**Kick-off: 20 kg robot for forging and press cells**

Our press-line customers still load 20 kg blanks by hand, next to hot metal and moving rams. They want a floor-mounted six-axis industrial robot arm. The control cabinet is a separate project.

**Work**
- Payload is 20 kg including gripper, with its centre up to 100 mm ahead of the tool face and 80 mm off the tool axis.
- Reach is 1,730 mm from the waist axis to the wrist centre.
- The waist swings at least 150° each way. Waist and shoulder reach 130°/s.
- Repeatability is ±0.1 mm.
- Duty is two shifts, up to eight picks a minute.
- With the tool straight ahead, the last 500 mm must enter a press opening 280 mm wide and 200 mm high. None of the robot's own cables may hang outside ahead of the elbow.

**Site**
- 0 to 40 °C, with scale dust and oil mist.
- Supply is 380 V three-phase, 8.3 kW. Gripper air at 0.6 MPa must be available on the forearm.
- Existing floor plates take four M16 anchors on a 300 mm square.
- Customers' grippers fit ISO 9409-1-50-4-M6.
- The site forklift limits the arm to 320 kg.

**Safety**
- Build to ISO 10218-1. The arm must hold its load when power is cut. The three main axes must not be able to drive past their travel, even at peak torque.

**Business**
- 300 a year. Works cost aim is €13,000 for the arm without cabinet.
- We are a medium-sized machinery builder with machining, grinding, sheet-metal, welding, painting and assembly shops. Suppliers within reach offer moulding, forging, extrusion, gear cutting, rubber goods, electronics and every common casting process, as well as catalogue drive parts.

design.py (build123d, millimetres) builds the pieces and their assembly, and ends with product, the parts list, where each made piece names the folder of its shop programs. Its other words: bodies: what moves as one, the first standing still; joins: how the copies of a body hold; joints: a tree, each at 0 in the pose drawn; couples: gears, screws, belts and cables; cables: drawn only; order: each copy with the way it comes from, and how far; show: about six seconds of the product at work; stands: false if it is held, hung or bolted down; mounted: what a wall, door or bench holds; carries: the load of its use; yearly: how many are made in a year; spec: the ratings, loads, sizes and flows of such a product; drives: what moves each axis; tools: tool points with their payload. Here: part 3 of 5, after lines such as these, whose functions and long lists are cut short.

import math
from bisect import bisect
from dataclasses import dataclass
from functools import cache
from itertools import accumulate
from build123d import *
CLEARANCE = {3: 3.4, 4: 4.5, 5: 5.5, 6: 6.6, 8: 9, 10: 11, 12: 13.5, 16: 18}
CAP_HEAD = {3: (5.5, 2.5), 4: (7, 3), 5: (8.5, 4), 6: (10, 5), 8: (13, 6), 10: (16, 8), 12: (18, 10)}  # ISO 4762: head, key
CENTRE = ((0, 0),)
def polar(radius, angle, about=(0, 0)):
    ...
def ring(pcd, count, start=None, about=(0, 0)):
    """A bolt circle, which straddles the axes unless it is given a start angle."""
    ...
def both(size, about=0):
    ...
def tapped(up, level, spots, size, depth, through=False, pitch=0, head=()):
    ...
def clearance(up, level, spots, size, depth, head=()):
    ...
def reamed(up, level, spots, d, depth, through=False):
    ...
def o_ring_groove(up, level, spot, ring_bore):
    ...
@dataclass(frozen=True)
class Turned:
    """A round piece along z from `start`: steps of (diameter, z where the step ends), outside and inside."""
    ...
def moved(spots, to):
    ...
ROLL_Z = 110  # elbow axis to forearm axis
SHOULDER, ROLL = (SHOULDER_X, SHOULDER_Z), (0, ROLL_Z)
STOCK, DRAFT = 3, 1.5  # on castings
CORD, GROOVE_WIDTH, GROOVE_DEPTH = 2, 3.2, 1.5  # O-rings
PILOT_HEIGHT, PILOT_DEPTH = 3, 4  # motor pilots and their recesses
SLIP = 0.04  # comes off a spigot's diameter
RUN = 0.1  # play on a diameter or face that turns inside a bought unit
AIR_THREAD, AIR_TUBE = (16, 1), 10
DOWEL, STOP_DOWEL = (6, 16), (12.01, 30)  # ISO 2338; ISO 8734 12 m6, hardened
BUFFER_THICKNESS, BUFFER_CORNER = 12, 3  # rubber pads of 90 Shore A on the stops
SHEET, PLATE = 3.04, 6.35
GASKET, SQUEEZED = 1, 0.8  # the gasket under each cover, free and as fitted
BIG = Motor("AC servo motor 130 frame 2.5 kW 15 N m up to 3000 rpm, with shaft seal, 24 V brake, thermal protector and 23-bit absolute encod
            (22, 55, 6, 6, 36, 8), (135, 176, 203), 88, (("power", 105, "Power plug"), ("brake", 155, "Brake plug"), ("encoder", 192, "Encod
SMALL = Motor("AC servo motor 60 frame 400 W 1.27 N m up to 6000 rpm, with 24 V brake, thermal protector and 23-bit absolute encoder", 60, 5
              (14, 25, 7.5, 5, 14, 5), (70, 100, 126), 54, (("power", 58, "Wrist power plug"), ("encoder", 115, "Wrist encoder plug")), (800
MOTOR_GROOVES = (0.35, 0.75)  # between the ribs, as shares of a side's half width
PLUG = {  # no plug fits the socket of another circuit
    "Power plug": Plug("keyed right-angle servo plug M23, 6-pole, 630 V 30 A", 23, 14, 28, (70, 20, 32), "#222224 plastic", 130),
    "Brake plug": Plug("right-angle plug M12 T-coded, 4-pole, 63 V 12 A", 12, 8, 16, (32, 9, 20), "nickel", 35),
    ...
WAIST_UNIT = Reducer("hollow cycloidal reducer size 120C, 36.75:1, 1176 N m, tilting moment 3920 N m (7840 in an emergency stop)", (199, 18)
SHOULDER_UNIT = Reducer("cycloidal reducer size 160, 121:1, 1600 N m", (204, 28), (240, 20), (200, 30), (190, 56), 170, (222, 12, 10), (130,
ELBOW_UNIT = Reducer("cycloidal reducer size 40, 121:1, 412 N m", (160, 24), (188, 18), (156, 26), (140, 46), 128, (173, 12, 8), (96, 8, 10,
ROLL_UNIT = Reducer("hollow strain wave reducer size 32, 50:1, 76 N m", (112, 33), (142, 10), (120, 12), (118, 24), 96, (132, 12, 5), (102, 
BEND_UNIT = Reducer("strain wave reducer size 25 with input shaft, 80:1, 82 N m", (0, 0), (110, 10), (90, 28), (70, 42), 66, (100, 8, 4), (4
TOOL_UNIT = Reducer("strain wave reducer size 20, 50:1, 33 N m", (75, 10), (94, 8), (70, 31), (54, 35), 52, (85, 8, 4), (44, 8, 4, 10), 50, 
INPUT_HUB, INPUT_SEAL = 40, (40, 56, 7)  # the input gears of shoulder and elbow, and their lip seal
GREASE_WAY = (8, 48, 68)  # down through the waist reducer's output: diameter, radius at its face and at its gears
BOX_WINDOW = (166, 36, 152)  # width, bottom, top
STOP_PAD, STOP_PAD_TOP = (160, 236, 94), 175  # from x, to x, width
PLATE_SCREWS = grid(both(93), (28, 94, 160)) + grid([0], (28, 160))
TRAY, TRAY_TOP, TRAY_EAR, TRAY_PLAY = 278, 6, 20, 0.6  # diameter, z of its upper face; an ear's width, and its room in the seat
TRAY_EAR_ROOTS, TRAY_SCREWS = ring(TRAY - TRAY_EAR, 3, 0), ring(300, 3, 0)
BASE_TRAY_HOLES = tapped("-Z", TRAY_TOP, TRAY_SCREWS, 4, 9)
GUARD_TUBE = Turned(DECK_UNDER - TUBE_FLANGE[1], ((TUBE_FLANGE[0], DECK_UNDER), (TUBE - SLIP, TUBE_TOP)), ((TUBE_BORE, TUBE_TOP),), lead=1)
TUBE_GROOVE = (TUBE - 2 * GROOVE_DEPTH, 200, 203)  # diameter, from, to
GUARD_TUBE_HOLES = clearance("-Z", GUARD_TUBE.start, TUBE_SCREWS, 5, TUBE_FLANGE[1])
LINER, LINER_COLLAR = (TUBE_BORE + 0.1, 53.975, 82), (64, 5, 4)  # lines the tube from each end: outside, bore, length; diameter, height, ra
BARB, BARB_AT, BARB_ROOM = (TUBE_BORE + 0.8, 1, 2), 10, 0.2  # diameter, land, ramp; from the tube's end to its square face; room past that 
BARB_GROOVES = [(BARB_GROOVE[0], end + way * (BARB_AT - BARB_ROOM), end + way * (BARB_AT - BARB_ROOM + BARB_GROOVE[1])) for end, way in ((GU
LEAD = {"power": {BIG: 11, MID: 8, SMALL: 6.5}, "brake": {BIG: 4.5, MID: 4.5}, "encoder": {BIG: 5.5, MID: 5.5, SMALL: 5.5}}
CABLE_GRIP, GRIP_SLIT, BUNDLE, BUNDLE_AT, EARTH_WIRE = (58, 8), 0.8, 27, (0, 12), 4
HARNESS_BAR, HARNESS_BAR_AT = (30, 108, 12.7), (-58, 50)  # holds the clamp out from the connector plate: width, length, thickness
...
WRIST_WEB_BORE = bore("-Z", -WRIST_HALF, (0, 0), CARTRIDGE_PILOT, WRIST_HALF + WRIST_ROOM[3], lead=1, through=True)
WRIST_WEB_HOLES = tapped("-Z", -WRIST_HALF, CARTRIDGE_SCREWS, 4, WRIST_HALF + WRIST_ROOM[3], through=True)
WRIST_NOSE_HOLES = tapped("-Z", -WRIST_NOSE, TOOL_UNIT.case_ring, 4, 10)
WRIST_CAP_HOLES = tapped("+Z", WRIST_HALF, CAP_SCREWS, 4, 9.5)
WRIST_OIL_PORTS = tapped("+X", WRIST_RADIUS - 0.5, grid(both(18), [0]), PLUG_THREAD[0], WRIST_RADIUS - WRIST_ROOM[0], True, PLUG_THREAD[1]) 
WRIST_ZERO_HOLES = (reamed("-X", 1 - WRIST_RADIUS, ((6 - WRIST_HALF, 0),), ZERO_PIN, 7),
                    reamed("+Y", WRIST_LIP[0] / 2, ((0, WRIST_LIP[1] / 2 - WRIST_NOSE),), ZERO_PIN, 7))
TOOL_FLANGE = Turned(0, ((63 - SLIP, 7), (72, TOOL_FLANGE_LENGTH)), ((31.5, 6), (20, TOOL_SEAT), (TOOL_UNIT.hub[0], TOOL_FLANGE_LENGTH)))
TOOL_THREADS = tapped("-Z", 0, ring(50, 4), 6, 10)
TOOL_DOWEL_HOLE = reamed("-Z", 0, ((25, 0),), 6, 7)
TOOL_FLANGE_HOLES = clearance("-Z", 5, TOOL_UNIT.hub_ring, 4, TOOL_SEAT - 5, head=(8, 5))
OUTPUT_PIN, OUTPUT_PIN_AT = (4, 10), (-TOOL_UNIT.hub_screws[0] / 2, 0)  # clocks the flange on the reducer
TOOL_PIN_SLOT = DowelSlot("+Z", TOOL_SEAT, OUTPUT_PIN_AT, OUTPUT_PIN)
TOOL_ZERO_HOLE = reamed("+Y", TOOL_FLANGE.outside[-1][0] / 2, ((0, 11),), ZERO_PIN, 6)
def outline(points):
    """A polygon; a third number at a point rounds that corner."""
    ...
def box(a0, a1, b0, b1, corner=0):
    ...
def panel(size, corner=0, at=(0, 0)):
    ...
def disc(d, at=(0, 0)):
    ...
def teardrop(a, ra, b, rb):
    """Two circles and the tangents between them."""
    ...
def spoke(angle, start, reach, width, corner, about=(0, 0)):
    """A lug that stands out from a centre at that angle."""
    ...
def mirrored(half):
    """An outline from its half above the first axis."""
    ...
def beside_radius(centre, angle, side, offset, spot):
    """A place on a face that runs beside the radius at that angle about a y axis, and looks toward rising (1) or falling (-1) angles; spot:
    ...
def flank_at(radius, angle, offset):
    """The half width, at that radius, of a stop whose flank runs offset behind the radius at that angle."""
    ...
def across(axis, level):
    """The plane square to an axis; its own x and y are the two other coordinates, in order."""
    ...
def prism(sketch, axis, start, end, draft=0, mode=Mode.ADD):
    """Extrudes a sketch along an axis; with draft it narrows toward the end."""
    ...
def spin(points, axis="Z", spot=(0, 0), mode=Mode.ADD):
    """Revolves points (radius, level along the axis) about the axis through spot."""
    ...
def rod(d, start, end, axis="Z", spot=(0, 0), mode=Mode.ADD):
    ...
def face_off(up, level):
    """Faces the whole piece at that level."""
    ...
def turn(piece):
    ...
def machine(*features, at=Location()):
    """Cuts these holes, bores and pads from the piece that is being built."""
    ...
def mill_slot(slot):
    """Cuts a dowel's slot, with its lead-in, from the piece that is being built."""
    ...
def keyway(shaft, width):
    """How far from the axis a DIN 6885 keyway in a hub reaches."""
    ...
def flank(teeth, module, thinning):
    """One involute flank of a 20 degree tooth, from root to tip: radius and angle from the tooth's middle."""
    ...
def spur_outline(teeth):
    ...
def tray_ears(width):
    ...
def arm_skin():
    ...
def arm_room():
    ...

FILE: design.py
def make_lower_arm():
    with BuildPart() as arm:
        add(arm_skin())
        add(arm_room(), mode=Mode.SUBTRACT)
        face_off("-Y", HUB_RIM_Y)
        face_off("+Y", ARM_PAD_Y)
        prism(box(*ELBOW_STOP_PAD), "Y", ELBOW_STOP_SEAT - STOCK - 1, ELBOW_STOP_SEAT, mode=Mode.SUBTRACT)
        machine(ARM_HUB_SEAT, ARM_HUB_FLOOR, ARM_HUB_HOLES, ARM_HEAD_FACE, ARM_HEAD_SEAT, ARM_HEAD_FLOOR, ARM_HEAD_HOLES)
        machine(ARM_STOP_HOLES, ARM_STOP_DOWEL_HOLE, ARM_ZERO_HOLE, ARM_CLAMP_HOLES, ARM_COVER_HOLES, ARM_EARTH_FACE, ARM_EARTH_HOLE)
    return arm.part


def elbow_section(inset=0, bottom=-ELBOW_DRUM):
    """The box seen from behind."""
    half, top, (y, z), slant = ELBOW_HALF - inset, ELBOW_TOP - inset, ELBOW_CHAMFER, 0.4 * inset
    return outline([(-half, bottom), (half, bottom), (half, z - slant, 8), (y - slant, top, 8), (0, top + 1.2), (slant - y, top, 8), (-half, z - slant, 8)])


def ridge(x, top):
    """A mounting ridge across a link's top."""
    with BuildPart() as shape:
        for side in (-1, 1):
            prism(box(*both(RIDGE[0] / 2 + 1, x), top - 16, top + RIDGE[2] + 0.7, 4), "Y", 0, side * RIDGE[1] / 2, DRAFT)
    return shape.part


def elbow_lug(angle, side):
    return Rot(0, 0, angle) * outline([(along, side * (BUFFER_THICKNESS + back), corner) for along, back, corner in ELBOW_LUG[::side]])


@cache
def elbow_skin():
    front, rear = ELBOW_FRONT - STOCK - 2, ELBOW_REAR + STOCK + 2
    (_, chin), throat = ELBOW_CHIN
    with BuildPart() as half:
        prism(outline([(front, chin - 2, 12), throat, (rear, throat[1]), (rear, ELBOW_TOP + 20), (front, ELBOW_TOP + 20)]), "Y", 0, ELBOW_HALF + 1, DRAFT)
        prism(elbow_section(), "X", front - 1, rear + 1, mode=Mode.INTERSECT)
        fillet(half.edges().filter_by(lambda e: e.center().Y > 5 and e.center().X < -100 and (e.center().X < front + 8 or e.center().Z < chin)
                                      and e.bounding_box().size.Y < 50), 7)
    with BuildPart() as skin:
        add(half.part)
        mirror(about=Plane.XZ)
        r = ELBOW_DRUM / 2
        spin([(0, ELBOW_NEAR_Y - STOCK), (r - 1.7, ELBOW_NEAR_Y - STOCK), (r, 0), (r - 2, ELBOW_RIM_Y + STOCK), (0, ELBOW_RIM_Y + STOCK)], "Y")
        prism(teardrop(LOBE_ROOT[0], LOBE_ROOT[1] + 3, LOBE, LOBE_RADIUS + 4), "Y", 2 - ELBOW_HALF, ELBOW_NEAR_Y - STOCK, 4 * DRAFT)
        prism(panel(SIDE_PAD, SIDE_PAD[1] / 2 - 0.5, SIDE_PAD_AT), "Y", -ELBOW_HALF, ELBOW_NEAR_Y - STOCK, 15)
        prism(teardrop(moved(FITTING_SCREWS, ELBOW_ENTRY)[0], 9, ELBOW_ENTRY, 23), "Y", ELBOW_HALF - 3, ELBOW_ENTRY_Y + STOCK, 4 * DRAFT)
        prism(teardrop(moved(FITTING_SCREWS, ELBOW_ENTRY)[1], 9, ELBOW_ENTRY, 22), "Y", ELBOW_HALF - 3, ELBOW_ENTRY_Y + STOCK, 4 * DRAFT)
        for strike in ELBOW_STRIKES:  # the two lugs stand on the drum and on the box's side
            prism(elbow_lug(*strike), "Y", ELBOW_STOP_Y, ELBOW_RIM_Y + STOCK, DRAFT)
            prism(elbow_lug(*strike) & box(front, rear - 0.5, *both(ELBOW_TOP)), "Y", ELBOW_HALF - 2, ELBOW_STOP_Y)
        prism(box(*CHIN_TAB, 4), "Y", CHIN_TAB_Y, ELBOW_HALF - 2, DRAFT)
        for x in ELBOW_RIDGES:
            add(ridge(x, ELBOW_TOP))
            fillet(skin.edges(Select.NEW), 3)
    return skin.part


@cache
def elbow_room():
    front, rear = ELBOW_FRONT + ELBOW_FRAME, ELBOW_REAR - ELBOW_FRAME
    with BuildPart() as room:
        prism(outline([(front, 16, 8), (-95, -34), (rear, -34), (rear, ELBOW_TOP), (front, ELBOW_TOP)]), "Y", -ELBOW_HALF, ELBOW_HALF)
        prism(elbow_section(ELBOW_WALL), "X", front, rear, mode=Mode.INTERSECT)
        rod(ELBOW_DRUM - 4, -ELBOW_HALF, ELBOW_HALF, "Y", mode=Mode.SUBTRACT)
        prism(box(*both(REAR_WINDOW[0] / 2), *REAR_WINDOW[1:], 14), "X", rear - 1, ELBOW_REAR + 2 * STOCK)
        # The front window passes the roll motor with its plate, and the roll pulley
        z, ears = ROLL_MOTOR[1], DRIVE_PLATE[1] + 3
        half = [(30, ROLL_Z - 34, 20), (36, z - 37, 3), (ears, z - 37, 3), (ears, z + 8, 4), (35, z + 14, 4), (35, z + 28, 4), (20, z + 42, 4)]
        prism(outline(half + [(-y, *rest) for y, *rest in half[::-1]]), "X", ELBOW_FRONT - 2 * STOCK, front + 1)
        prism(disc(44, LOBE), "Y", ELBOW_NEAR_Y - STOCK, ELBOW_WALL + 1 - ELBOW_HALF)  # the motor's leads come through here
        rib = box(*both(FEED_RIB[0] / 2, SIDE_PAD_AT[0]), LOBE[1] + LOBE_RADIUS - FEED_LAP, SIDE_PAD_AT[1] - SIDE_PAD[1] / 2 + FEED_LAP, 4)
        prism(rib, "Y", -ELBOW_HALF, ELBOW_WALL + FEED_RIB[1] - ELBOW_HALF, DRAFT, Mode.SUBTRACT)
    return room.part


@cache
def elbow_drum_rooms():
    floor, seat = ELBOW_MOTOR_Y - STOCK, ELBOW_SEAT_Y - ELBOW_REDUCER_BORE.depth
    with BuildPart() as rooms:
        wide, lip = ELBOW_DRUM / 2 - ELBOW_WALL - 3, ELBOW_NEAR_Y + ELBOW_LIP
        spin([(0, floor), (wide, floor, 8), (wide, lip + 6, 4), (ELBOW_POCKET / 2, lip, 3), (ELBOW_POCKET / 2, ELBOW_NEAR_Y - STOCK), (0, ELBOW_NEAR_Y - STOCK)], "Y")
        spin([(0, ELBOW_WEB_Y), (ELBOW_GREASE_ROOM / 2, ELBOW_WEB_Y, 6), (ELBOW_GREASE_ROOM / 2, seat, 6), (0, seat)], "Y")
    return rooms.part


def make_elbow_housing():
    with BuildPart() as elbow:
        add(elbow_skin())
        add([elbow_room(), elbow_drum_rooms()], mode=Mode.SUBTRACT)
        face_off("-X", ELBOW_FRONT)
        face_off("-Y", ELBOW_NEAR_Y)
        face_off("+Y", ELBOW_RIM_Y)
        prism(box(*both(REAR_FACE / 2), REAR_SILL, ELBOW_TOP + 20, 9.5), "X", ELBOW_REAR, ELBOW_REAR + 2 * STOCK, mode=Mode.SUBTRACT)
        machine(ELBOW_MOTOR_FACE, ELBOW_PILOT, ELBOW_INPUT_BORE, ELBOW_GROOVE, ELBOW_MOTOR_HOLES, ELBOW_COVER_HOLES, ELBOW_PAD_HOLES)
        machine(ELBOW_FLANGE_ROOM, ELBOW_REDUCER_BORE, ELBOW_REDUCER_HOLES, ELBOW_ENTRY_FACE, ELBOW_ENTRY_BORE, ELBOW_ENTRY_HOLES)
        machine(ELBOW_NOSE_HOLES, ELBOW_TOP_HOLES, ELBOW_DOWEL_HOLES, ELBOW_ZERO_HOLE, ELBOW_REAR_HOLES, ELBOW_RIDGE_HOLES, *ELBOW_PORTS)
    return elbow.part


def octagon(flats):
    return outline([(*spot, 14) for spot in ring(flats / math.cos(math.pi / 8), 8)])


def motor_cover_body(wall):
    """The faceted cover of the elbow motor, or with wall, the room inside it."""
    (rim, rim_flats), (side, side_flats), (end, end_flats) = MOTOR_COVER
    rim += bool(wall)
    with BuildPart() as shape:
        loft([across("Y", y) * octagon(flats - 2 * wall) for y, flats in ((rim, rim_flats), (side + 0.4 * wall, side_flats), (end + wall, end_flats + wall))], ruled=True)
        if not wall:
            fillet(shape.edges().group_by(Axis.Y)[0], 12)
        for x, z in COVER_SCREWS:
            flute = teardrop((x, z), FLUTE + wall + 3, (1.2 * x, 1.2 * z), FLUTE + wall + 12)
            prism(flute, "Y", end - 1, rim + 1 if wall else FLUTE_FLOOR_Y - 2, DRAFT, Mode.SUBTRACT)
        root, radius = LOBE_ROOT
        loft([across("Y", y) * teardrop(root, radius - less - wall, polar(reach, LOBE_ANGLE), LOBE_RADIUS - less - wall)
              for y, reach, less in ((rim, LOBE_REACH, 0), (MOTOR_COVER_LOBE_Y + wall, LOBE_REACH, 3), (end + 4 + wall, 62, 21))], ruled=True)
    return shape.part


def make_elbow_motor_cover():
    with BuildPart() as cover:
        add(motor_cover_body(0))
        add(motor_cover_body(COVER_WALL), mode=Mode.SUBTRACT)
        face_off("+Y", ELBOW_NEAR_Y)
        machine(MOTOR_COVER_HOLES)
    return cover.part


@cache
def roll_housing_skin():
    with BuildPart() as skin:
        prism(teardrop(ROLL, BELT_CASE[0] + 1, ROLL_MOTOR, BELT_CASE[1]), "X", ELBOW_FRONT + STOCK, BELT_CASE_X, DRAFT)
        fillet(skin.edges().group_by(Axis.X)[0], 4)
        prism(disc(NOSE + 1, ROLL), "X", BELT_CASE_X + 6, NOSE_X - STOCK, DRAFT)
        prism(disc(TOP_FLANGE[0], ROLL_MOTOR), "X", ELBOW_FRONT + STOCK, ELBOW_FRONT - TOP_FLANGE[1], DRAFT)
        reach, width = BELT_PORT_BOSS
        prism(spoke(0, reach - 20, reach + 0.4, width + 1, 3, (0, BELT_PORT_AT[1])), "X", ELBOW_FRONT + STOCK, BELT_PORT_AT[0] - width / 2, DRAFT)
    return skin.part


def roll_seal_way():
    """The middle line of the cord between the roll housing and the elbow."""
    return outline([*ROLL_SEAL, *[(-y, z, corner) for y, z, corner in ROLL_SEAL[::-1]]])


@cache
def belt_room():
    with BuildPart() as room:
        prism(teardrop(ROLL, BELT_ROOM[0] + 1, ROLL_MOTOR, BELT_ROOM[1] + 1), "X", ELBOW_FRONT + STOCK, BELT_ROOM_X, DRAFT)
        fillet(room.edges().group_by(Axis.X)[0], 2.5)
    return room.part

def make_roll_housing():
    with BuildPart() as housing:
        add(roll_housing_skin())
        add(belt_room(), mode=Mode.SUBTRACT)
        face_off("+X", ELBOW_FRONT)
        face_off("-X", NOSE_X)
        machine(ROLL_FLANGE_ROOM, ROLL_BORE, ROLL_SHORT_HOLES, ROLL_LONG_HOLES, ROLL_TOP_HOLES, ROLL_DOWEL_HOLE, ROLL_PLATE_HOLES)
        mill_slot(ROLL_DOWEL_SLOT)
        machine(ROLL_PORT, ROLL_CLIP_HOLE, ROLL_ZERO_HOLE)
        inner, outer = (roll_seal_way().wire().offset_2d(side) for side in both(GROOVE_WIDTH / 2))
        prism(Face(outer, [inner]), "X", ELBOW_FRONT, ELBOW_FRONT - GROOVE_DEPTH, mode=Mode.SUBTRACT)
    return housing.part


def bullet(radius, end, corner):
    """The forearm's side view: round about the wrist centre, square behind."""
    with BuildSketch() as sketch:
        with BuildLine():
            ThreePointArc((0, radius), (-radius, 0), (0, -radius))
            FilletPolyline((0, -radius), (end, -radius), (end, radius), (0, radius), radius=corner)
        make_face()
    return sketch.sketch


@cache
def forearm_skin():
    with BuildPart() as skin:
        for side in (-1, 1):
            prism(bullet(FOREARM_HALF + 2, FOREARM_END + STOCK + 2, 3), "Y", 0, side * (FOREARM_SIDE + STOCK), 1.3)
            x0, x1, height, depth = CHEEK_POCKET
            prism(box(x0, x1, *both(height / 2), 10), "Y", side * (FOREARM_SIDE + STOCK), side * (FOREARM_SIDE - depth), 2 * DRAFT, Mode.SUBTRACT)
        for x in FOREARM_RIDGES:
            add(ridge(x, FOREARM_HALF))
        prism(box(*HATCH[:2], *both(HATCH[2] / 2), 8), "Z", 2 - FOREARM_HALF, HATCH_Z - STOCK)
    return skin.part


@cache
def fork_gap():
    r, half = FORK_RADIUS, FORK_HALF
    with BuildPart() as gap:
        spin([(0, -half), (r, -half, 4), (r, half, 4), (0, half)], "Y")
    return gap.part


@cache
def forearm_room():
    inner = FOREARM_SIDE - FOREARM_FRAME
    with BuildPart() as room:
        prism(box(-inner, inner, *both(FOREARM_HALF - FOREARM_WALL), 6), "X", FORK_RADIUS + FOREARM_WALL + 1, FOREARM_END - FOREARM_BACK)
        for spot in CORNER_SCREWS:
            rod(CORNER_BOSS[0], FOREARM_END - CORNER_BOSS[1], FOREARM_END, "X", spot, Mode.SUBTRACT)
        for x in FOREARM_RIDGES:
            rib = box(*both(FEED_RIB[0] / 2, x), RIDGE[1] / 2 - FEED_LAP, FOREARM_SIDE, 4)
            prism(rib, "Z", FOREARM_HALF, FOREARM_HALF - FOREARM_WALL - FEED_RIB[1], DRAFT, Mode.SUBTRACT)
        start, end, height = MOTOR_WINDOW
        for x in (BEND_CENTRES, TOOL_CENTRES):
            prism(box(x + start, x + end, *both(height / 2), 5), "Y", *both(FOREARM_SIDE + STOCK))
        prism(box(*HATCH_WINDOW[:2], *both(HATCH_WINDOW[2] / 2), 10), "Z", HATCH_Z - STOCK, 0)
    return room.part


def make_forearm():
    with BuildPart() as forearm:
        add(forearm_skin())
        add([fork_gap(), forearm_room()], mode=Mode.SUBTRACT)
        for up, level in (("+Y", FOREARM_SIDE), ("-Y", -FOREARM_SIDE), ("+X", FOREARM_END), ("-Z", HATCH_Z)):
            face_off(up, level)
        machine(*FOREARM_FLANGE_ROOMS, *FOREARM_PRONG_BORES, *FOREARM_PRONG_HOLES, FOREARM_ZERO_HOLE)
        machine(*FOREARM_COVER_HOLES, *FOREARM_PLATE_HOLES, *FOREARM_TENSIONER_HOLES)
        machine(FOREARM_NECK_BORE, FOREARM_NECK_HOLES, FOREARM_DOWEL_HOLE, FOREARM_AIR_HOLE, FOREARM_HATCH_HOLES, FOREARM_RIDGE_HOLES)
    return forearm.part


def side_cover_outline(inset):
    return bullet(FOREARM_HALF - inset, SIDE_COVER_END - inset, 5)


@cache
def side_cover_room():
    inset, height = SIDE_COVER_CROWN
    with BuildPart() as room:
        loft([across("Z", z) * side_cover_outline(less) for z, less in ((-STOCK, SIDE_COVER_RIM - 1), (SIDE_COVER_BAND + 1, SIDE_COVER_RIM), (height - SIDE_COVER_WALL, inset + 2))], ruled=True)
        for spot, width in zip(SIDE_COVER_SCREWS, SCALLOPS[0]):
            prism(disc(width + 8, spot), "Z", height, -STOCK - 1, DRAFT, Mode.SUBTRACT)
    return room.part


@cache
def side_cover_skin():
    inset, height = SIDE_COVER_CROWN
    with BuildPart() as skin:
        loft([across("Z", z) * side_cover_outline(less) for z, less in ((1 - STOCK, -0.4), (SIDE_COVER_BAND, 0), (height, inset))], ruled=True)
        fillet(skin.edges().group_by(Axis.Z)[-1], 8)
    return skin.part


def make_side_cover():
    with BuildPart() as cover:
        add(side_cover_skin())
        add(side_cover_room(), mode=Mode.SUBTRACT)
        face_off("-Z", 0)
        for spot, width, angle in zip(SIDE_COVER_SCREWS, *SCALLOPS):
            with BuildSketch() as scallop:
                SlotCenterPoint(polar(width, angle, spot), spot, width)
            prism(scallop.sketch, "Z", SCALLOP_FLOOR, SIDE_COVER_CROWN[1], mode=Mode.SUBTRACT)
        machine(SIDE_COVER_HOLES)
    return cover.part


def wrist_block(size):
    half = size / 2
    return outline([(half + 1.3, 0), (half, half, 12), (-half, half, 12), (-half - 1.3, 0), (-half, -half, 12), (half, -half, 12)])


@cache
def wrist_skin():
    side, (lip, lip_length) = WRIST_HALF + STOCK, WRIST_LIP
    with BuildPart() as skin:
        spin([(0, -side), (WRIST_RADIUS - 1.5, -side), (WRIST_RADIUS, 0), (WRIST_RADIUS - 1.5, side), (0, side)], "Y")
        face_off("+Z", side)
        prism(wrist_block(WRIST_BLOCK), "Z", -WRIST_NOSE, -20)
        loft([across("Z", z) * wrist_block(size) for z, size in ((-WRIST_NOSE - STOCK, lip), (lip_length - WRIST_NOSE, lip), (lip_length - WRIST_NOSE + 5, WRIST_BLOCK - 1))], ruled=True)
    return skin.part


@cache
def wrist_room():
    radius, y0, y1, z0, z1 = WRIST_ROOM
    with BuildPart() as room:
        spin([(0, y0), (radius, y0, 5), (radius, y1, 5), (0, y1)], "Y")
        face_off("+Z", z1)
        face_off("-Z", z0)
        prism(panel(WRIST_WINDOW, 12), "Z", z1 - 1, WRIST_HALF + STOCK)
    return room.part


def make_wrist_housing():
    with BuildPart() as wrist:
        add(wrist_skin())
        add(wrist_room(), mode=Mode.SUBTRACT)
        for up, level in (("+Y", WRIST_HALF), ("-Y", -WRIST_HALF), ("+Z", WRIST_HALF), ("-Z", -WRIST_NOSE)):
            face_off(up, level)
        machine(WRIST_REDUCER_SEAT, WRIST_INNER_FACE, WRIST_REDUCER_HOLES, WRIST_SIDE_BORE, WRIST_SIDE_HOLES)
        machine(WRIST_NOSE_BORE, WRIST_WEB_BORE, WRIST_WEB_HOLES, WRIST_NOSE_HOLES, WRIST_CAP_HOLES, WRIST_OIL_PORTS, *WRIST_ZERO_HOLES)
    return wrist.part


def cap_body(wall):
    """The arched cap over the bevel pair, or with wall, the room inside it."""
    r, half, foot = CAP_RADIUS - wall, CAP_HALF - wall, WRIST_HALF - STOCK - bool(wall)
    with BuildSketch() as arch:
        with BuildLine():
            ThreePointArc(polar(r, 3, (0, CAP_CENTRE)), (0, CAP_CENTRE + r), polar(r, 177, (0, CAP_CENTRE)))
            Polyline(polar(r, 177, (0, CAP_CENTRE)), (-r - 1, foot), (r + 1, foot), polar(r, 3, (0, CAP_CENTRE)))
        make_face()
    with BuildPart() as shape:
        prism(arch.sketch, "Y", -half - 2, half + 2)
        prism(panel((3 * r, 2 * half + 2)), "Z", foot, CAP_CENTRE + r + 1, DRAFT, Mode.INTERSECT)
        fillet(shape.edges().filter_by(lambda e: abs(e.center().Y) > half / 2 and e.center().Z > foot + 1), 3)
    return shape.part


@cache
def wrist_cap_room():
    with BuildPart() as room:
        add(cap_body(CAP_WALL))
        for x, y in CAP_SCREWS:
            prism(panel((30, 30), 8, (x * 1.2, y * 1.25)), "Z", CAP_CENTRE + CAP_RADIUS, WRIST_HALF - STOCK - 2, DRAFT, Mode.SUBTRACT)
    return room.part


def make_wrist_cap():
    with BuildPart() as cap:
        add(cap_body(0))
        add(wrist_cap_room(), mode=Mode.SUBTRACT)
        face_off("-Z", WRIST_HALF)
        machine(CAP_HOLES)
    return cap.part


# ---------------------------------------------------------------- Turned and milled pieces

def groove(d, start, end, root=0):
    """An outside groove down to that diameter."""
    spin([(d / 2, start, root), (d / 2, end, root), (d * 2, end), (d * 2, start)], mode=Mode.SUBTRACT)


def broach(shaft, width, start, end):
    prism(box(0, keyway(shaft, width), *both(width / 2)), "Z", start, end, mode=Mode.SUBTRACT)


def make_guard_tube():
    with BuildPart() as tube:
        turn(GUARD_TUBE)
        groove(*TUBE_GROOVE)
        for barb_groove in BARB_GROOVES:
            rod(*barb_groove, mode=Mode.SUBTRACT)
        machine(GUARD_TUBE_HOLES)
    return tube.part


def liner_contour():
    """Outside, from the far end to the collar's top; z = 0 on the tube's end."""
    (outside, _, length), (collar, height, _), (crest, land, ramp) = LINER, LINER_COLLAR, BARB
    barb = [(outside / 2, -BARB_AT - land - ramp), (crest / 2, -BARB_AT - land), (crest / 2, -BARB_AT), (outside / 2, -BARB_AT)]
    plain = Turned(-length, ((outside, 0), (collar, height))).contour()
    return plain[:2] + barb + plain[2:]


def make_tube_liner():
    (_, hole, length), (_, height, mouth) = LINER, LINER_COLLAR
    with BuildPart() as liner:
        spin([*liner_contour(), (hole / 2, height, mouth), (hole / 2, -length)])
    return liner.part


def cut_teeth(teeth, start, end):
    prism(disc(MODULE * (teeth + 4)) - spur_outline(teeth), "Z", start, end, mode=Mode.SUBTRACT)


def make_centre_gear():
    with BuildPart() as gear:
        turn(CENTRE_GEAR)
        cut_teeth(GEAR_TEETH, GEAR_Z, GEAR_Z + GEAR_WIDTH)
        machine(CENTRE_GEAR_HOLES)
    return gear.part


def make_waist_pinion():
    with BuildPart() as pinion:
        turn(PINION)
        cut_teeth(PINION_TEETH, PINION_LENGTH - PINION_WIDTH, PINION_LENGTH)
        broach(BIG.shaft[0], BIG.shaft[3], 0, PINION_LENGTH)
    return pinion.part


def motor_seat_outline():
    return panel((MOTOR_SEAT[0], MOTOR_SEAT[0]), MOTOR_SEAT[1])


def make_waist_motor_seat():
    with BuildPart() as seat:
        prism(motor_seat_outline(), "Z", MOTOR_BOSS_TOP, WAIST_MOTOR_Z)
        r, end = (TURRET_PINION_BORE.d - SLIP) / 2, MOTOR_BOSS_TOP - MOTOR_SEAT[2]
        spin([(0, end), (r - 0.5, end), (r, end + 0.5), (r, MOTOR_BOSS_TOP), (0, MOTOR_BOSS_TOP)])
        machine(MOTOR_SEAT_PILOT, MOTOR_SEAT_BORE, MOTOR_SEAT_GROOVE, MOTOR_SEAT_LOWER_GROOVE, MOTOR_SEAT_THREADS, MOTOR_SEAT_HOLES)
    return seat.part


def waist_stop_outlines():
    """From above: the foot, the whole post, and its tongue."""
    (tip, heel, _), (end, _), foot = WAIST_STOP_TONGUE, WAIST_STOP_BLOCK, WAIST_STOP_FOOT
    on_flank = lambda x, corner: (x, flank_at(x, WAIST_STOP_ANGLE, DOG_FINGER[1] / 2 + BUFFER_THICKNESS), corner)
    return box(*foot[:2], *both(foot[2] / 2), 5), mirrored([on_flank(tip, 2), on_flank(end, 3)]), mirrored([on_flank(tip, 2), on_flank(heel, 0)])


def make_waist_stop():
    (foot, post, tongue), (_, heel, top) = waist_stop_outlines(), WAIST_STOP_TONGUE
    with BuildPart() as stop:
        prism(foot, "Z", STOP_PAD_TOP, WAIST_STOP_FOOT[3])
        prism(post, "Z", WAIST_STOP_FOOT[3], WAIST_STOP_BLOCK[1])
        prism(box(heel, heel + WAIST_STOP_GAP, *both(WAIST_STOP_FOOT[2])), "Z", WAIST_STOP_FOOT[3], top, mode=Mode.SUBTRACT)
        prism(tongue, "Z", WAIST_STOP_BLOCK[1], top)
        machine(WAIST_STOP_HOLES, WAIST_STOP_DOWEL_HOLES, WAIST_STOP_ZERO_HOLE)
    return stop.part


def dog_outline():
    (x0, x1, width, _), (tip, finger) = DOG_PLATE, DOG_FINGER
    return mirrored([(tip, finger / 2, 2), (x0, finger / 2, 7), (x0 + 3, width / 2, 4), (x1, width / 2, 2)])


def make_waist_dog():
    with BuildPart() as dog:
        prism(dog_outline(), "Z", DOG_HOLES.level, DOG_SEAT)
        machine(DOG_HOLES, DOG_DOWEL_HOLES)
    return dog.part


def shoulder_stop_outline():
    """Either end, with a buffer on it, lies flat on the arm's lug."""
    offset = ARM_STOP_LUG[2] / 2 + BUFFER_THICKNESS
    return mirrored([(x, flank_at(SHOULDER_STOP_RADIUS + x, SHOULDER_STOP_LEAD, offset), 1) for x in both(SHOULDER_STOP[0] / 2)])


def make_shoulder_stop():
    with BuildPart() as stop:
        prism(shoulder_stop_outline(), "Z", 0, SHOULDER_STOP[1])
        machine(SHOULDER_STOP_HOLES, SHOULDER_STOP_DOWEL_HOLE)
    return stop.part


def elbow_stop_outline():
    inner, outer, front, rear = ELBOW_STOP
    with BuildSketch() as sketch:
        with BuildLine():
            arcs = [CenterArc(HEAD, radius, front, rear - front) for radius in (inner, outer)]
            for end in (0, 1):
                Line(arcs[0] @ end, arcs[1] @ end)
        make_face()
        fillet(sketch.vertices(), 1)
    return sketch.sketch


def elbow_stop_ends():
    middle = (sum(ELBOW_STOP[:2]) / 2, (ELBOW_STOP_Y + ELBOW_STOP_SEAT) / 2)
    return [beside_radius(HEAD, angle, side, 0, middle) for angle, side in zip(ELBOW_STOP[2:], (-1, 1))]


def make_elbow_stop():
    with BuildPart() as stop:
        prism(elbow_stop_outline(), "Y", ELBOW_STOP_Y, ELBOW_STOP_SEAT)
        machine(ELBOW_STOP_HOLES, ELBOW_STOP_DOWEL_HOLE, ELBOW_STOP_ZERO_HOLE)
        for end in elbow_stop_ends():
            machine(ELBOW_BUFFER_THREADS, at=end)
    return stop.part


def make_neck():
    with BuildPart() as neck:
        turn(NECK_BODY)
        groove(*NECK_WAIST)
        chamfer(neck.edges().filter_by_position(Axis.Z, *both(0.1, NECK_WAIST[1])).sort_by(SortBy.LENGTH)[-1], NECK_BODY.lead)
        machine(NECK_FOOT_THREADS, NECK_FLANGE_HOLES, NECK_DOWEL_HOLE)
        mill_slot(NECK_DOWEL_SLOT)
    return neck.part


def neck_plate_outline():
    return panel((2 * FOREARM_SIDE, 2 * FOREARM_HALF), 3)


def make_neck_plate():
    with BuildPart() as piece:
        prism(neck_plate_outline(), "Z", -NECK_PLATE, 0)
        machine(NECK_PLATE_BORE, NECK_PLATE_HOLES, NECK_PLATE_CORNER_HOLES, NECK_PLATE_DOWEL_HOLE, NECK_PLATE_AIR_HOLE)
    return piece.part


def make_roll_flange():
    with BuildPart() as flange:
        turn(ROLL_FLANGE)
        machine(ROLL_FLANGE_HOLES, ROLL_FLANGE_THREADS, ROLL_FLANGE_DOWEL_HOLE, ROLL_FLANGE_ZERO_HOLE)
        mill_slot(ROLL_FLANGE_SLOT)
    return flange.part


def make_cable_sleeve():
    with BuildPart() as sleeve:
        turn(CABLE_SLEEVE)
    return sleeve.part


def tooth_gaps(tip, teeth, rim):
    """Cuts HTD 5M gaps, down to the pulley's rim."""
    width, depth = TOOTH_GAP
    with BuildSketch(Plane.XY.offset(rim)) as gaps, PolarLocations(tip / 2 - depth + width, teeth):
        SlotOverall(2 * width, width)
    extrude(gaps.sketch, amount=PULLEY_LENGTH, mode=Mode.SUBTRACT)


def make_belt_pulley():
    with BuildPart() as pulley:
        turn(PULLEY)
        tooth_gaps(PULLEY_TIP, PULLEY_TEETH, PULLEY_RIM[1])
        broach(SMALL.shaft[0], SMALL.shaft[3], 0, PULLEY_LENGTH)
    return pulley.part


def make_roll_pulley():
    with BuildPart() as pulley:
        turn(ROLL_PULLEY)
        tooth_gaps(ROLL_PULLEY_TIP, ROLL_PULLEY_TEETH, ROLL_PULLEY_RIM)
        machine(ROLL_PULLEY_PILOT, ROLL_PULLEY_HOLES)
    return pulley.part


def make_tensioner():
    with BuildPart() as block:
        prism(panel(TENSIONER[:2], 2), "Z", 0, TENSIONER[2])
        machine(TENSIONER_HOLES, TENSIONER_THREAD)
    return block.part


def make_bevel_cartridge():
    with BuildPart() as cartridge:
        turn(CARTRIDGE)
        groove(*CARTRIDGE_GROOVE)
        machine(CARTRIDGE_HOLES)
    return cartridge.part


def make_bearing_carrier():
    with BuildPart() as carrier:
        turn(CARRIER)
        machine(CARRIER_HOLES, CARRIER_THREADS)
    return carrier.part


def key_outline(width, length, middle):
    with BuildSketch() as sketch, Locations((0, middle)):
        SlotOverall(length, width, rotation=90)
    return sketch.sketch


def make_bevel_shaft():
    with BuildPart() as shaft:
        turn(BEVEL_SHAFT)  # M17 x 1 between the relief and the pulley's shoulder
        groove(*SHAFT_RELIEF)
        prism(key_outline(KEYSEAT, *SHAFT_KEY[1:3]), "X", SMALL.shaft[0] / 2 - SHAFT_KEY[3], SMALL.shaft[0], mode=Mode.SUBTRACT)
        machine(SHAFT_END_HOLE, SHAFT_PIN_HOLE)
    return shaft.part

def make_tool_flange():
    with BuildPart() as flange:
        turn(TOOL_FLANGE)
        machine(TOOL_THREADS, TOOL_DOWEL_HOLE, TOOL_FLANGE_HOLES, TOOL_ZERO_HOLE)
        mill_slot(TOOL_PIN_SLOT)
    return flange.part


# ---------------------------------------------------------------- Pieces cut from sheet

def pierced(shape, *groups):
    """A sketch less round holes; each group is a diameter and its spots."""
    with BuildSketch() as sketch:
        add(shape)
        for d, spots in groups:
            with Locations(*spots):
                Circle(d / 2, mode=Mode.SUBTRACT)
    return sketch.sketch


def plate(blank, thickness, *holes):
    with BuildPart() as piece:
        extrude(blank, amount=thickness)
        machine(*holes)
    return piece.part


def windowed(shape, *windows):
    with BuildSketch() as sketch:
        add(shape)
        add(windows, mode=Mode.SUBTRACT)
    return sketch.sketch


def connector_plate_outline():
    return pierced(box(*both(PANEL[0] / 2), *PANEL[1:], 6), (CLEARANCE[5], PLATE_SCREWS))


def connector_plate_blank():
    return windowed(pierced(connector_plate_outline(), (PANEL_BAR_HOLES.d, PANEL_BAR_HOLES.spots)),
                    panel(BATTERY_WINDOW, 2, BOARD_AT), *[panel((CONNECTOR_CUTOUT, length), 2, at) for at, length, _ in CONNECTORS.values()])


def make_connector_plate():
    return plate(connector_plate_blank(), PLATE, *PANEL_THREADS)


def battery_cover_blank():
    return pierced(panel(BATTERY_COVER, 6), (CLEARANCE[4], BATTERY_SCREWS))


def make_battery_cover():
    return plate(battery_cover_blank(), SHEET, STANDOFF_HOLES)


def harness_bar_blank():
    half, length = HARNESS_BAR[0] / 2, HARNESS_BAR[1]
    return outline([(-half, -length, 6), (half, -length, 6), (half, 0), (-half, 0)])


def make_harness_bar():
    return plate(harness_bar_blank(), HARNESS_BAR[2], *HARNESS_BAR_THREADS)


def harness_tray_blank():
    with BuildSketch() as blank:
        Circle(TRAY / 2)
        add(tray_ears(TRAY_EAR))
        fillet(blank.vertices().filter_by(lambda v: abs(math.hypot(v.X, v.Y) - TRAY / 2) < 0.01), 1.5)
    return pierced(blank.sketch, (CLEARANCE[BASE_TRAY_HOLES.d], TRAY_SCREWS))


def make_harness_tray():
    return plate(harness_tray_blank(), SHEET)


def arm_cover_blank():
    return pierced(panel(ARM_PAD, 10), (CLEARANCE[5], ARM_COVER_SCREWS), (FITTING_HOLE, CENTRE))


def make_arm_cover():
    return plate(arm_cover_blank(), PLATE, ARM_COVER_THREADS)


def rear_cover_blank():
    (y, z), half, sill = ELBOW_CHAMFER, ELBOW_HALF - 0.5, REAR_SILL + 1
    shape = outline([(-half, sill, 6), (half, sill, 6), (half, z, 10), (y, ELBOW_TOP - 0.5, 10), (-y, ELBOW_TOP - 0.5, 10), (-half, z, 10)])
    return pierced(shape, (CLEARANCE[5], REAR_SCREWS))


def make_elbow_rear_cover():
    return plate(rear_cover_blank(), REAR_COVER)


def hatch_blank():
    return pierced(box(*HATCH[:2], *both(HATCH[2] / 2), 8), (CLEARANCE[4], HATCH_SCREWS))


def make_forearm_hatch():
    return plate(hatch_blank(), SHEET)


def make_connector_plate_gasket():
    return plate(windowed(connector_plate_outline(), box(*both(BOX_WINDOW[0] / 2), *BOX_WINDOW[1:], 10)), GASKET)


def make_battery_cover_gasket():
    return plate(windowed(battery_cover_blank(), panel(BATTERY_WINDOW, 2)), GASKET)


def make_arm_cover_gasket():
    return plate(windowed(arm_cover_blank(), panel(ARM_WINDOW, 16)), GASKET)


def make_rear_cover_gasket():
    return plate(windowed(rear_cover_blank(), box(*both(REAR_WINDOW[0] / 2), *REAR_WINDOW[1:], 14)), GASKET)


def make_motor_cover_gasket():
    lobe = lambda inset: teardrop(LOBE_ROOT[0], LOBE_ROOT[1] - inset, LOBE, LOBE_RADIUS - inset)
    rim = pierced(octagon(MOTOR_COVER[0][1]) + lobe(0), (CLEARANCE[5], COVER_SCREWS))
    return plate(windowed(rim, disc(ELBOW_POCKET), lobe(COVER_WALL + 3)), GASKET)


def make_hatch_gasket():
    return plate(windowed(hatch_blank(), box(*HATCH_WINDOW[:2], *both(HATCH_WINDOW[2] / 2), 10)), GASKET)


def make_side_cover_gasket():
    opening = pierced(side_cover_outline(SIDE_COVER_RIM), (18, SIDE_COVER_SCREWS))
    return plate(pierced(windowed(side_cover_outline(0), opening), (CLEARANCE[4], SIDE_COVER_SCREWS)), GASKET)


def make_wrist_cap_gasket():
    rim = pierced(panel((2 * CAP_RADIUS + 1, 2 * CAP_HALF + 1), 3), (CLEARANCE[4], CAP_SCREWS))
    return plate(windowed(rim, panel(WRIST_WINDOW, 12)), GASKET)


def make_waist_buffer():
    return plate(panel(WAIST_BUFFER, BUFFER_CORNER), BUFFER_THICKNESS)


def make_shoulder_buffer():
    return plate(panel(SHOULDER_BUFFER, BUFFER_CORNER), BUFFER_THICKNESS)


def make_elbow_buffer():
    return plate(pierced(panel(ELBOW_BUFFER, BUFFER_CORNER), (ELBOW_BUFFER_HOLE, ELBOW_BUFFER_SCREWS)), BUFFER_THICKNESS)


def make_cable_grip():
    """The finished leads are pressed in from the side, through the slits; the clamp closes the holes on them."""
    with BuildSketch() as blank:
        Circle(CABLE_GRIP[0] / 2)
        for d, (x, y) in [(BUNDLE, BUNDLE_AT)] + [(LEAD[use][BIG], spot) for (_, use), spot in LEAD_AT.items()]:
            with Locations(Location((x, y), math.degrees(math.atan2(y, x)))):
                Circle(d / 2, mode=Mode.SUBTRACT)
                Rectangle(CABLE_GRIP[0] / 2, GRIP_SLIT, align=(Align.MIN, Align.CENTER), mode=Mode.SUBTRACT)
    return plate(blank.sketch, CABLE_GRIP[1])


def neck_grip_holes():
    return [(AIR_TUBE, (0, 0))] + [(COUPLER[use] - 0.5, spot) for (_, use), spot in NECK_LEAD_AT.items()]


def make_neck_grip():
    return plate(pierced(disc(NECK_GRIP[0]), *[(d, [spot]) for d, spot in neck_grip_holes()]), NECK_GRIP[1])


def washer_blank(outside, hole):
    return pierced(disc(outside), (hole, CENTRE))


def make_pinion_washer():
    return plate(washer_blank(*PINION_WASHER[:2]), PINION_WASHER[2])


def make_pulley_disc():
    return plate(disc(PULLEY_DISC[0]), PULLEY_DISC[1], PULLEY_DISC_HOLE)


def make_shaft_washer():
    return plate(disc(SHAFT_WASHER), PULLEY_DISC[1], PULLEY_DISC_HOLE)


def shim_blank():
    return pierced(washer_blank(CARTRIDGE_FLANGE[0], CARTRIDGE_PILOT + 0.5), (CLEARANCE[4], CARTRIDGE_SCREWS))


def make_cartridge_shim():
    return plate(shim_blank(), SHIM)


def drive_plate_outline():
    length, ears, ear_end, _ = DRIVE_PLATE
    return mirrored([(-length, ears, 3), (ear_end, ears, 3), (ear_end + 5, SMALL.frame / 2 + 1, 3), (length - 8, SMALL.frame / 2 + 1, 3), (length, SMALL.frame / 2 - 7, 3)])


def drive_plate_blank(hole=SMALL.pilot):
    with BuildSketch() as sketch:
        add(pierced(drive_plate_outline(), (hole, CENTRE)))
        with Locations(*DRIVE_SLOTS):
            SlotCenterToCenter(DRIVE_SLOT[1], DRIVE_SLOT[0], mode=Mode.SUBTRACT)
    return sketch.sketch


def make_drive_plate():
    return plate(drive_plate_blank(), DRIVE_PLATE[3], DRIVE_PLATE_BORE, DRIVE_PLATE_THREADS)


def make_conduit_bracket():
    (width, height), (near, far), (x, z, hole) = BRACKET, BRACKET_Y, BRACKET_EYE
    top, inner = DRUM_TOP + height, (far - SHEET, DRUM_TOP + SHEET)
    with BuildPart() as bracket:
        prism(outline([(near, DRUM_TOP), (far, DRUM_TOP, 2 * SHEET), (far, top), (inner[0], top), (*inner, SHEET), (near, inner[1])]), "X", *both(width / 2, x))
        fillet(bracket.edges().filter_by(lambda e: abs(e.length - SHEET) < 0.01), 5)
        rod(hole, inner[0], far, "Y", (x, z), Mode.SUBTRACT)
        machine(BRACKET_HOLES)
    return bracket.part


def make_battery_board():
    return plate(pierced(panel(BOARD[:2], BOARD_CORNER), (3.2, BOARD_HOLES), (2.64, HOLDER_PEGS)), BOARD[2])


# ---------------------------------------------------------------- Bought units

def hexagon(flats):
    return outline(ring(flats / math.cos(math.pi / 6), 6, 0))


def shaft_thread(m):
    return tapped("+Z", m.shaft[1], CENTRE, m.shaft[5], 2.5 * m.shaft[5])


def motor_holes(m):
    return clearance("-Z", -m.flange, ring(m.pcd, 4), m.screw, m.flange)


def sockets(m):
    """By use: the plug that fits each socket, and the place of its foot."""
    return {use: (PLUG[plug], m.cap / 2 + 1 if use == "encoder" else m.frame / 2, (0, -back)) for use, back, plug in m.sockets}


def rotor_body(m, play=0):
    """The rotor behind the motor's collar: journals, magnets, brake disc and encoder disc."""
    (stator, brake, encoder), journal, p = m.lengths, (m.shaft[0] + 3) / 2, play / 2
    steps = [(journal, m.shaft[2] + p), (0.25 * m.frame, -m.flange - 8 + p), (journal, 10 - stator - p), (0.3 * m.frame, -stator - 12 + p),
             (journal, -stator - 18 - p), (0.25 * m.cap, -brake - 10 + p), (0, -brake - 13 - p)]
    points = [(0, steps[0][1])]
    for (r, z), (_, end) in zip(steps, steps[1:]):
        points += [(r + p, z), (r + p, end)]
    spin(points + [(0, steps[-1][1])], mode=Mode.SUBTRACT if play else Mode.ADD)


def motor_section(m):
    half, inner = m.frame / 2, m.pcd / math.sqrt(8) - CAP_HEAD[m.screw][0] / 2 - 1.5
    with BuildSketch() as sketch:
        RectangleRounded(m.frame - 2, m.frame - 2, 2)
        with PolarLocations((inner + half) * math.sqrt(2), 4, 45, rotate=False):
            RectangleRounded(m.frame, m.frame, CAP_HEAD[m.screw][0] / 2 + 1, mode=Mode.SUBTRACT)
        with PolarLocations(half, 4), Locations(*[(0, y) for share in MOTOR_GROOVES for y in both(share * inner)]):
            Rectangle(7, 0.06 * m.frame, mode=Mode.SUBTRACT)
    return sketch.sketch


def add_sockets(m, use):
    if use in sockets(m):
        plug, foot, spot = sockets(m)[use]
        rod(plug.body + 2, foot - 6, foot, "X", spot)
        rod(plug.thread, foot, foot + plug.socket, "X", spot)


def make_stator(m):
    with BuildPart() as stator:
        prism(panel((m.frame, m.frame), 0.1 * m.frame), "Z", -m.flange, 0)
        rod(m.pilot - SLIP, 0, PILOT_HEIGHT)
        prism(motor_section(m), "Z", -m.lengths[0], -m.flange)
        add_sockets(m, "power")
        rotor_body(m, RUN)
        machine(motor_holes(m))
    return stator.part


def make_brake(m):
    with BuildPart() as brake:
        prism(motor_section(m), "Z", -m.lengths[1], -m.lengths[0])
        add_sockets(m, "brake")
        rotor_body(m, RUN)
    return brake.part


def make_encoder(m):
    _, front, back = m.lengths
    with BuildPart() as encoder:
        rim = min(0.6 * m.cap, m.frame / 2 - 1)
        spin([(0, -front), (rim, -front), (rim, -front - 6, 1.5), (m.cap / 2, -front - 6), (m.cap / 2, -back, 3), (0, -back)])
        add_sockets(m, "encoder")
        rotor_body(m, RUN)
    return encoder.part


def keyed_end(m):
    d, length, collar, width, key, _ = m.shaft
    turn(Turned(collar, ((d - 0.02, length),)))
    prism(key_outline(width, key, (collar + length) / 2), "X", 0, keyway(d, width) - 0.3)
    machine(shaft_thread(m))


def make_rotor(m):
    with BuildPart() as rotor:
        rotor_body(m)
        keyed_end(m)
    return rotor.part


def make_plug(kind):
    d, (height, outlet, length) = kind.body, kind.outlet
    with BuildPart() as plug:
        nut, top = kind.socket * 1.5, height + outlet / 2 + 2
        spin([(0, 0), (d / 2, 0), (d / 2, nut, 1), (0.42 * d, nut), (0.42 * d, 0.55 * top), (0.47 * d, 0.55 * top), (0.47 * d, top, 0.15 * d), (0, top)])
        rod(outlet, 0, length, "X", (0, height))
        rod(outlet + 2, 0.65 * length, length - 1, "X", (0, height))
        rod(kind.thread, 0, kind.socket + 0.5, mode=Mode.SUBTRACT)
    return plug.part


def make_coupler(use):
    """A straight plug in its cable socket, drawn as one piece."""
    d, (start, end) = COUPLER[use], COUPLER_Z
    with BuildPart() as coupler:
        turn(Turned(start, ((d - 5, start + 8), (d - 2, start + 22), (d, end - 8), (d - 5, end))))
    return coupler.part


def case_holes(u):
    up, level = ("+Z", u.flange[1]) if u.spigot[0] else ("-Z", 0)
    return clearance(up, level, u.case_ring, u.case_screws[2], u.flange[1])


def hub_threads(u):
    return tapped("+Z", u.hub[1], u.hub_ring, *u.hub_screws[2:])


def bearing_race(u, play=0):
    r, middle = u.core / 2, u.flange[1] / 2
    spin([(r - 1, middle - 3 - play), (r + 3 + play, middle - 3 - play), (r + 3 + play, middle + 3 + play), (r - 1, middle + 3 + play)], mode=Mode.SUBTRACT if play else Mode.ADD)


def spigot_groove(u):
    return (u.spigot[0] - 2 * GROOVE_DEPTH, -8, -5)


def face_seal(u):
    """The O-ring groove in a reducer's output face: inside its screws where grease lies in its bore, outside them where oil lies on their heads."""
    circle, _, screw, _ = u.hub_screws
    return o_ring_groove("+Z", u.hub[1], (0, 0), circle + 2 * screw + 2 if u is BEND_UNIT else circle - 2 * screw - 6)


CYCLOIDAL = (WAIST_UNIT, SHOULDER_UNIT, ELBOW_UNIT)
OUTPUT_DOWEL_HOLES = {u: reamed("+Z", u.hub[1], (spot,), d, length / 2) for u, spot, (d, length) in ((ROLL_UNIT, OUTPUT_DOWEL, DOWEL), (TOOL_UNIT, OUTPUT_PIN_AT, OUTPUT_PIN))}


def make_reducer_case(u):
    steps = ((u.spigot[0] - SLIP, 0),) * bool(u.spigot[0]) + (u.flange, (u.nose[0] - SLIP, u.nose[1]))
    with BuildPart() as case:
        turn(Turned(-u.spigot[1], steps, ((u.core + RUN, u.nose[1]),)))
        bearing_race(u, RUN / 2)
        if u in (*CYCLOIDAL, TOOL_UNIT):
            groove(*spigot_groove(u))
        machine(case_holes(u))
    return case.part


def make_reducer_output(u, hollow):
    """hollow: the steps of its bore, as in Turned."""
    start = -u.spigot[1] - 2 * (u in CYCLOIDAL)
    with BuildPart() as output:
        turn(Turned(start, ((u.core, u.nose[1] + 0.5), (u.hub[0] - SLIP, u.hub[1])), hollow))
        bearing_race(u)
        if u in (*CYCLOIDAL, BEND_UNIT):
            machine(face_seal(u))
        if u in OUTPUT_DOWEL_HOLES:
            machine(OUTPUT_DOWEL_HOLES[u])
        if u is WAIST_UNIT:
            d, at_face, at_gears = GREASE_WAY
            loft([across("Z", z) * disc(d, (0, -radius)) for z, radius in ((u.hub[1], at_face), (start, at_gears))], mode=Mode.SUBTRACT)
        if u is ROLL_UNIT:
            turn(Turned(u.hub[1], ((ROLL_PILOT[0] - SLIP, u.hub[1] + ROLL_PILOT[1]),), ((ROLL_INPUT[1], u.hub[1] + ROLL_PILOT[1]),)))
        machine(hub_threads(u))
    return output.part


SLEEVE_THREADS = tapped("+Z", SLEEVE_FLANGE[2], CENTRE_GEAR_HOLES.spots, 5, SLEEVE_FLANGE[2] - SLEEVE_FLANGE[1], through=True)
ROLL_INPUT_THREADS = tapped("-Z", ROLL_INPUT[2], ROLL_PULLEY_HOLES.spots, 4, 12)
INPUT_DEPTH = {WAIST_UNIT: (100, 4), ROLL_UNIT: (ROLL_INPUT[0], 15), BEND_UNIT: (28, 24), TOOL_UNIT: (36, 16)}  # the input's journal in the output
INPUT_RACE = {ROLL_UNIT: (-20, -10), BEND_UNIT: (6, 16)}


def output_bore(u):
    if u not in INPUT_DEPTH:
        return ((INPUT_HUB + RUN, u.hub[1]),)
    d, depth = INPUT_DEPTH[u]
    race = ((d + RUN, INPUT_RACE[u][0] - RUN / 2), (d + 10 + RUN, INPUT_RACE[u][1] + RUN / 2)) if u in INPUT_RACE else ()
    return race + ((d + RUN, depth + RUN / 2), ({WAIST_UNIT: SLEEVE_BORE, ROLL_UNIT: ROLL_INPUT[1]}.get(u, 0), u.hub[1]))


def make_waist_input():
    """The sun gear's sleeve, in the turret's frame."""
    d, depth = INPUT_DEPTH[WAIST_UNIT]
    with BuildPart() as sleeve:
        turn(Turned(CASE_SEAT - depth, ((d, GEAR_ROOM[1] - 4), (86, SLEEVE_FLANGE[1]), (SLEEVE_FLANGE[0] - SLIP, SLEEVE_FLANGE[2])), ((SLEEVE_BORE, SLEEVE_FLANGE[2]),)))
        machine(SLEEVE_THREADS)
    return sleeve.part


def make_input_gear(m, end):
    """The input gear that comes with a cycloidal reducer, bored for the motor; in the motor's frame."""
    d, length, collar, width, _, screw = m.shaft
    with BuildPart() as gear:
        turn(Turned(collar, ((INPUT_HUB, length + 12), (22, end - 16), (26, end)), ((d, length + 2), (CLEARANCE[screw], end))))
        broach(d, width, collar, length + 2)
    return gear.part


def make_roll_input():
    outside, hole, start = ROLL_INPUT
    end, race = INPUT_DEPTH[ROLL_UNIT][1], INPUT_RACE[ROLL_UNIT]
    with BuildPart() as generator:
        turn(Turned(start, ((outside - 0.02, race[0]), (outside + 10, race[1]), (outside, end)), ((hole, end),)))
        machine(ROLL_INPUT_THREADS)
    return generator.part


def make_bend_input():
    """Wave generator and input shaft, in a motor's frame."""
    (d, depth), race = INPUT_DEPTH[BEND_UNIT], INPUT_RACE[BEND_UNIT]
    with BuildPart() as generator:
        turn(Turned(-depth, ((d, -race[1]), (d + 10, -race[0]), (d, 0), (SMALL.shaft[0] + 3, SMALL.shaft[2]))))
        keyed_end(SMALL)
    return generator.part


def make_tool_input():
    """The wave generator, in the frame of its bevel shaft; a washer and a screw clamp it on the shaft's shoulder, like a pulley."""
    (d, _), end = INPUT_DEPTH[TOOL_UNIT], SHAFT_COLLAR + PULLEY_LENGTH
    with BuildPart() as generator:
        turn(Turned(SHAFT_COLLAR, ((d, end),), ((SMALL.shaft[0], end),), lead=0.3))
        broach(SMALL.shaft[0], SMALL.shaft[3], SHAFT_COLLAR, end)
    return generator.part


def make_bevel_gear(hand):
    """A stock spiral mitre gear, right-hand (1) or left-hand (-1), whose soft hub is drilled for the pin; the cones meet at the origin."""
    module, teeth, face, back, hub = BEVEL
    cone, root = module * teeth / math.sqrt(2), 1.25 * module
    toe = 1 - face / cone
    on_back_cone = lambda height, scale=1: (scale * (cone + height) / math.sqrt(2), scale * (cone - height) / math.sqrt(2))
    side = [polar(r, a) for r, a in flank(teeth * math.sqrt(2), module, 1.5 * BACKLASH)]
    side = [(cone - root - 0.5, side[0][1]), *side[1:]]
    with BuildPart() as tooth:
        for scale in (toe + (1 - toe) * k / 3 for k in range(4)):
            out, up = Vector(polar(1, hand * math.degrees(math.sqrt(2) * math.tan(math.radians(SPIRAL)) * math.log(scale)))), Vector(0, 0, 1)
            with BuildSketch(Plane((out + up) * (scale * cone / math.sqrt(2)), x_dir=out - up, z_dir=out + up)):
                with BuildLine():
                    flanks = [Spline(*[(scale * (u - cone), scale * v * sign) for u, v in side]) for sign in (1, -1)]
                    for end in (0, 1):
                        Line(flanks[0] @ end, flanks[1] @ end)
                make_face()
        loft()
    with BuildPart() as gear:
        bore_r, heel = SMALL.shaft[0] / 2, on_back_cone(-root, 1.004)
        spin([(bore_r, 16), (10, 16), on_back_cone(-root, toe - 0.01), heel, (hub / 2, heel[1] + heel[0] - hub / 2), (hub / 2, back), (bore_r + 0.5, back), (bore_r, back - 0.5)])
        with PolarLocations(0, teeth):
            add(tooth.part)
        rod(CROSS_PIN[0], -hub, hub, "X", (0, CROSS_PIN_Z), Mode.SUBTRACT)
    return gear.part


def make_belt(centres, tip):
    """A toothed belt from the motor's pulley, in the motor's frame; its teeth are left out."""
    start = SMALL.shaft[2] + (PULLEY_RIM[1] + PULLEY_LENGTH - BELT_WIDTH) / 2
    with BuildPart() as belt:
        for more, mode in ((BELT_BACK, Mode.ADD), (0, Mode.SUBTRACT)):
            prism(teardrop((-centres, 0), tip / 2 + more, (0, 0), PULLEY_TIP / 2 + more), "Z", start, start + BELT_WIDTH, mode=mode)
    return belt.part


def make_connector(use):
    """A heavy-duty bulkhead housing with its hood latched on; the contact insert reaches through the plate."""
    _, cutout, between = CONNECTORS[use]
    flange, housing, hood = ((width, between + more) for width, more, _ in (CONNECTOR_FLANGE, CONNECTOR, HOOD))
    with BuildPart() as connector:
        prism(pierced(panel(flange, 4), (CLEARANCE[4], CONNECTOR_SCREWS[use])), "Z", 0, CONNECTOR_FLANGE[2])
        loft([across("Z", z) * panel(size, 5) for z, size in ((CONNECTOR_FLANGE[2], housing), (CONNECTOR[2], housing), (HOOD[2], hood))], ruled=True)
        prism(panel((housing[0] - 22, flange[1] - 4), 3), "Z", CONNECTOR_FLANGE[2], HOOD[2] - 30)  # the two locking levers
        prism(panel((CONNECTOR_CUTOUT - 2, cutout - 2), 2), "Z", -INSERT, 0)
    return connector.part


def make_earth_lug():
    """A ring terminal; the wire enters its barrel from -x."""
    thickness, length, barrel = LUG
    with BuildPart() as lug:
        prism(pierced(teardrop((barrel - length, 0), barrel / 3, (0, 0), LOCK_WASHER[1] / 2), (LOCK_WASHER[0], CENTRE)), "Z", 0, thickness)
        rod(barrel, -length, -length / 2, "X", (0, barrel / 2 + 0.2))
    return lug.part
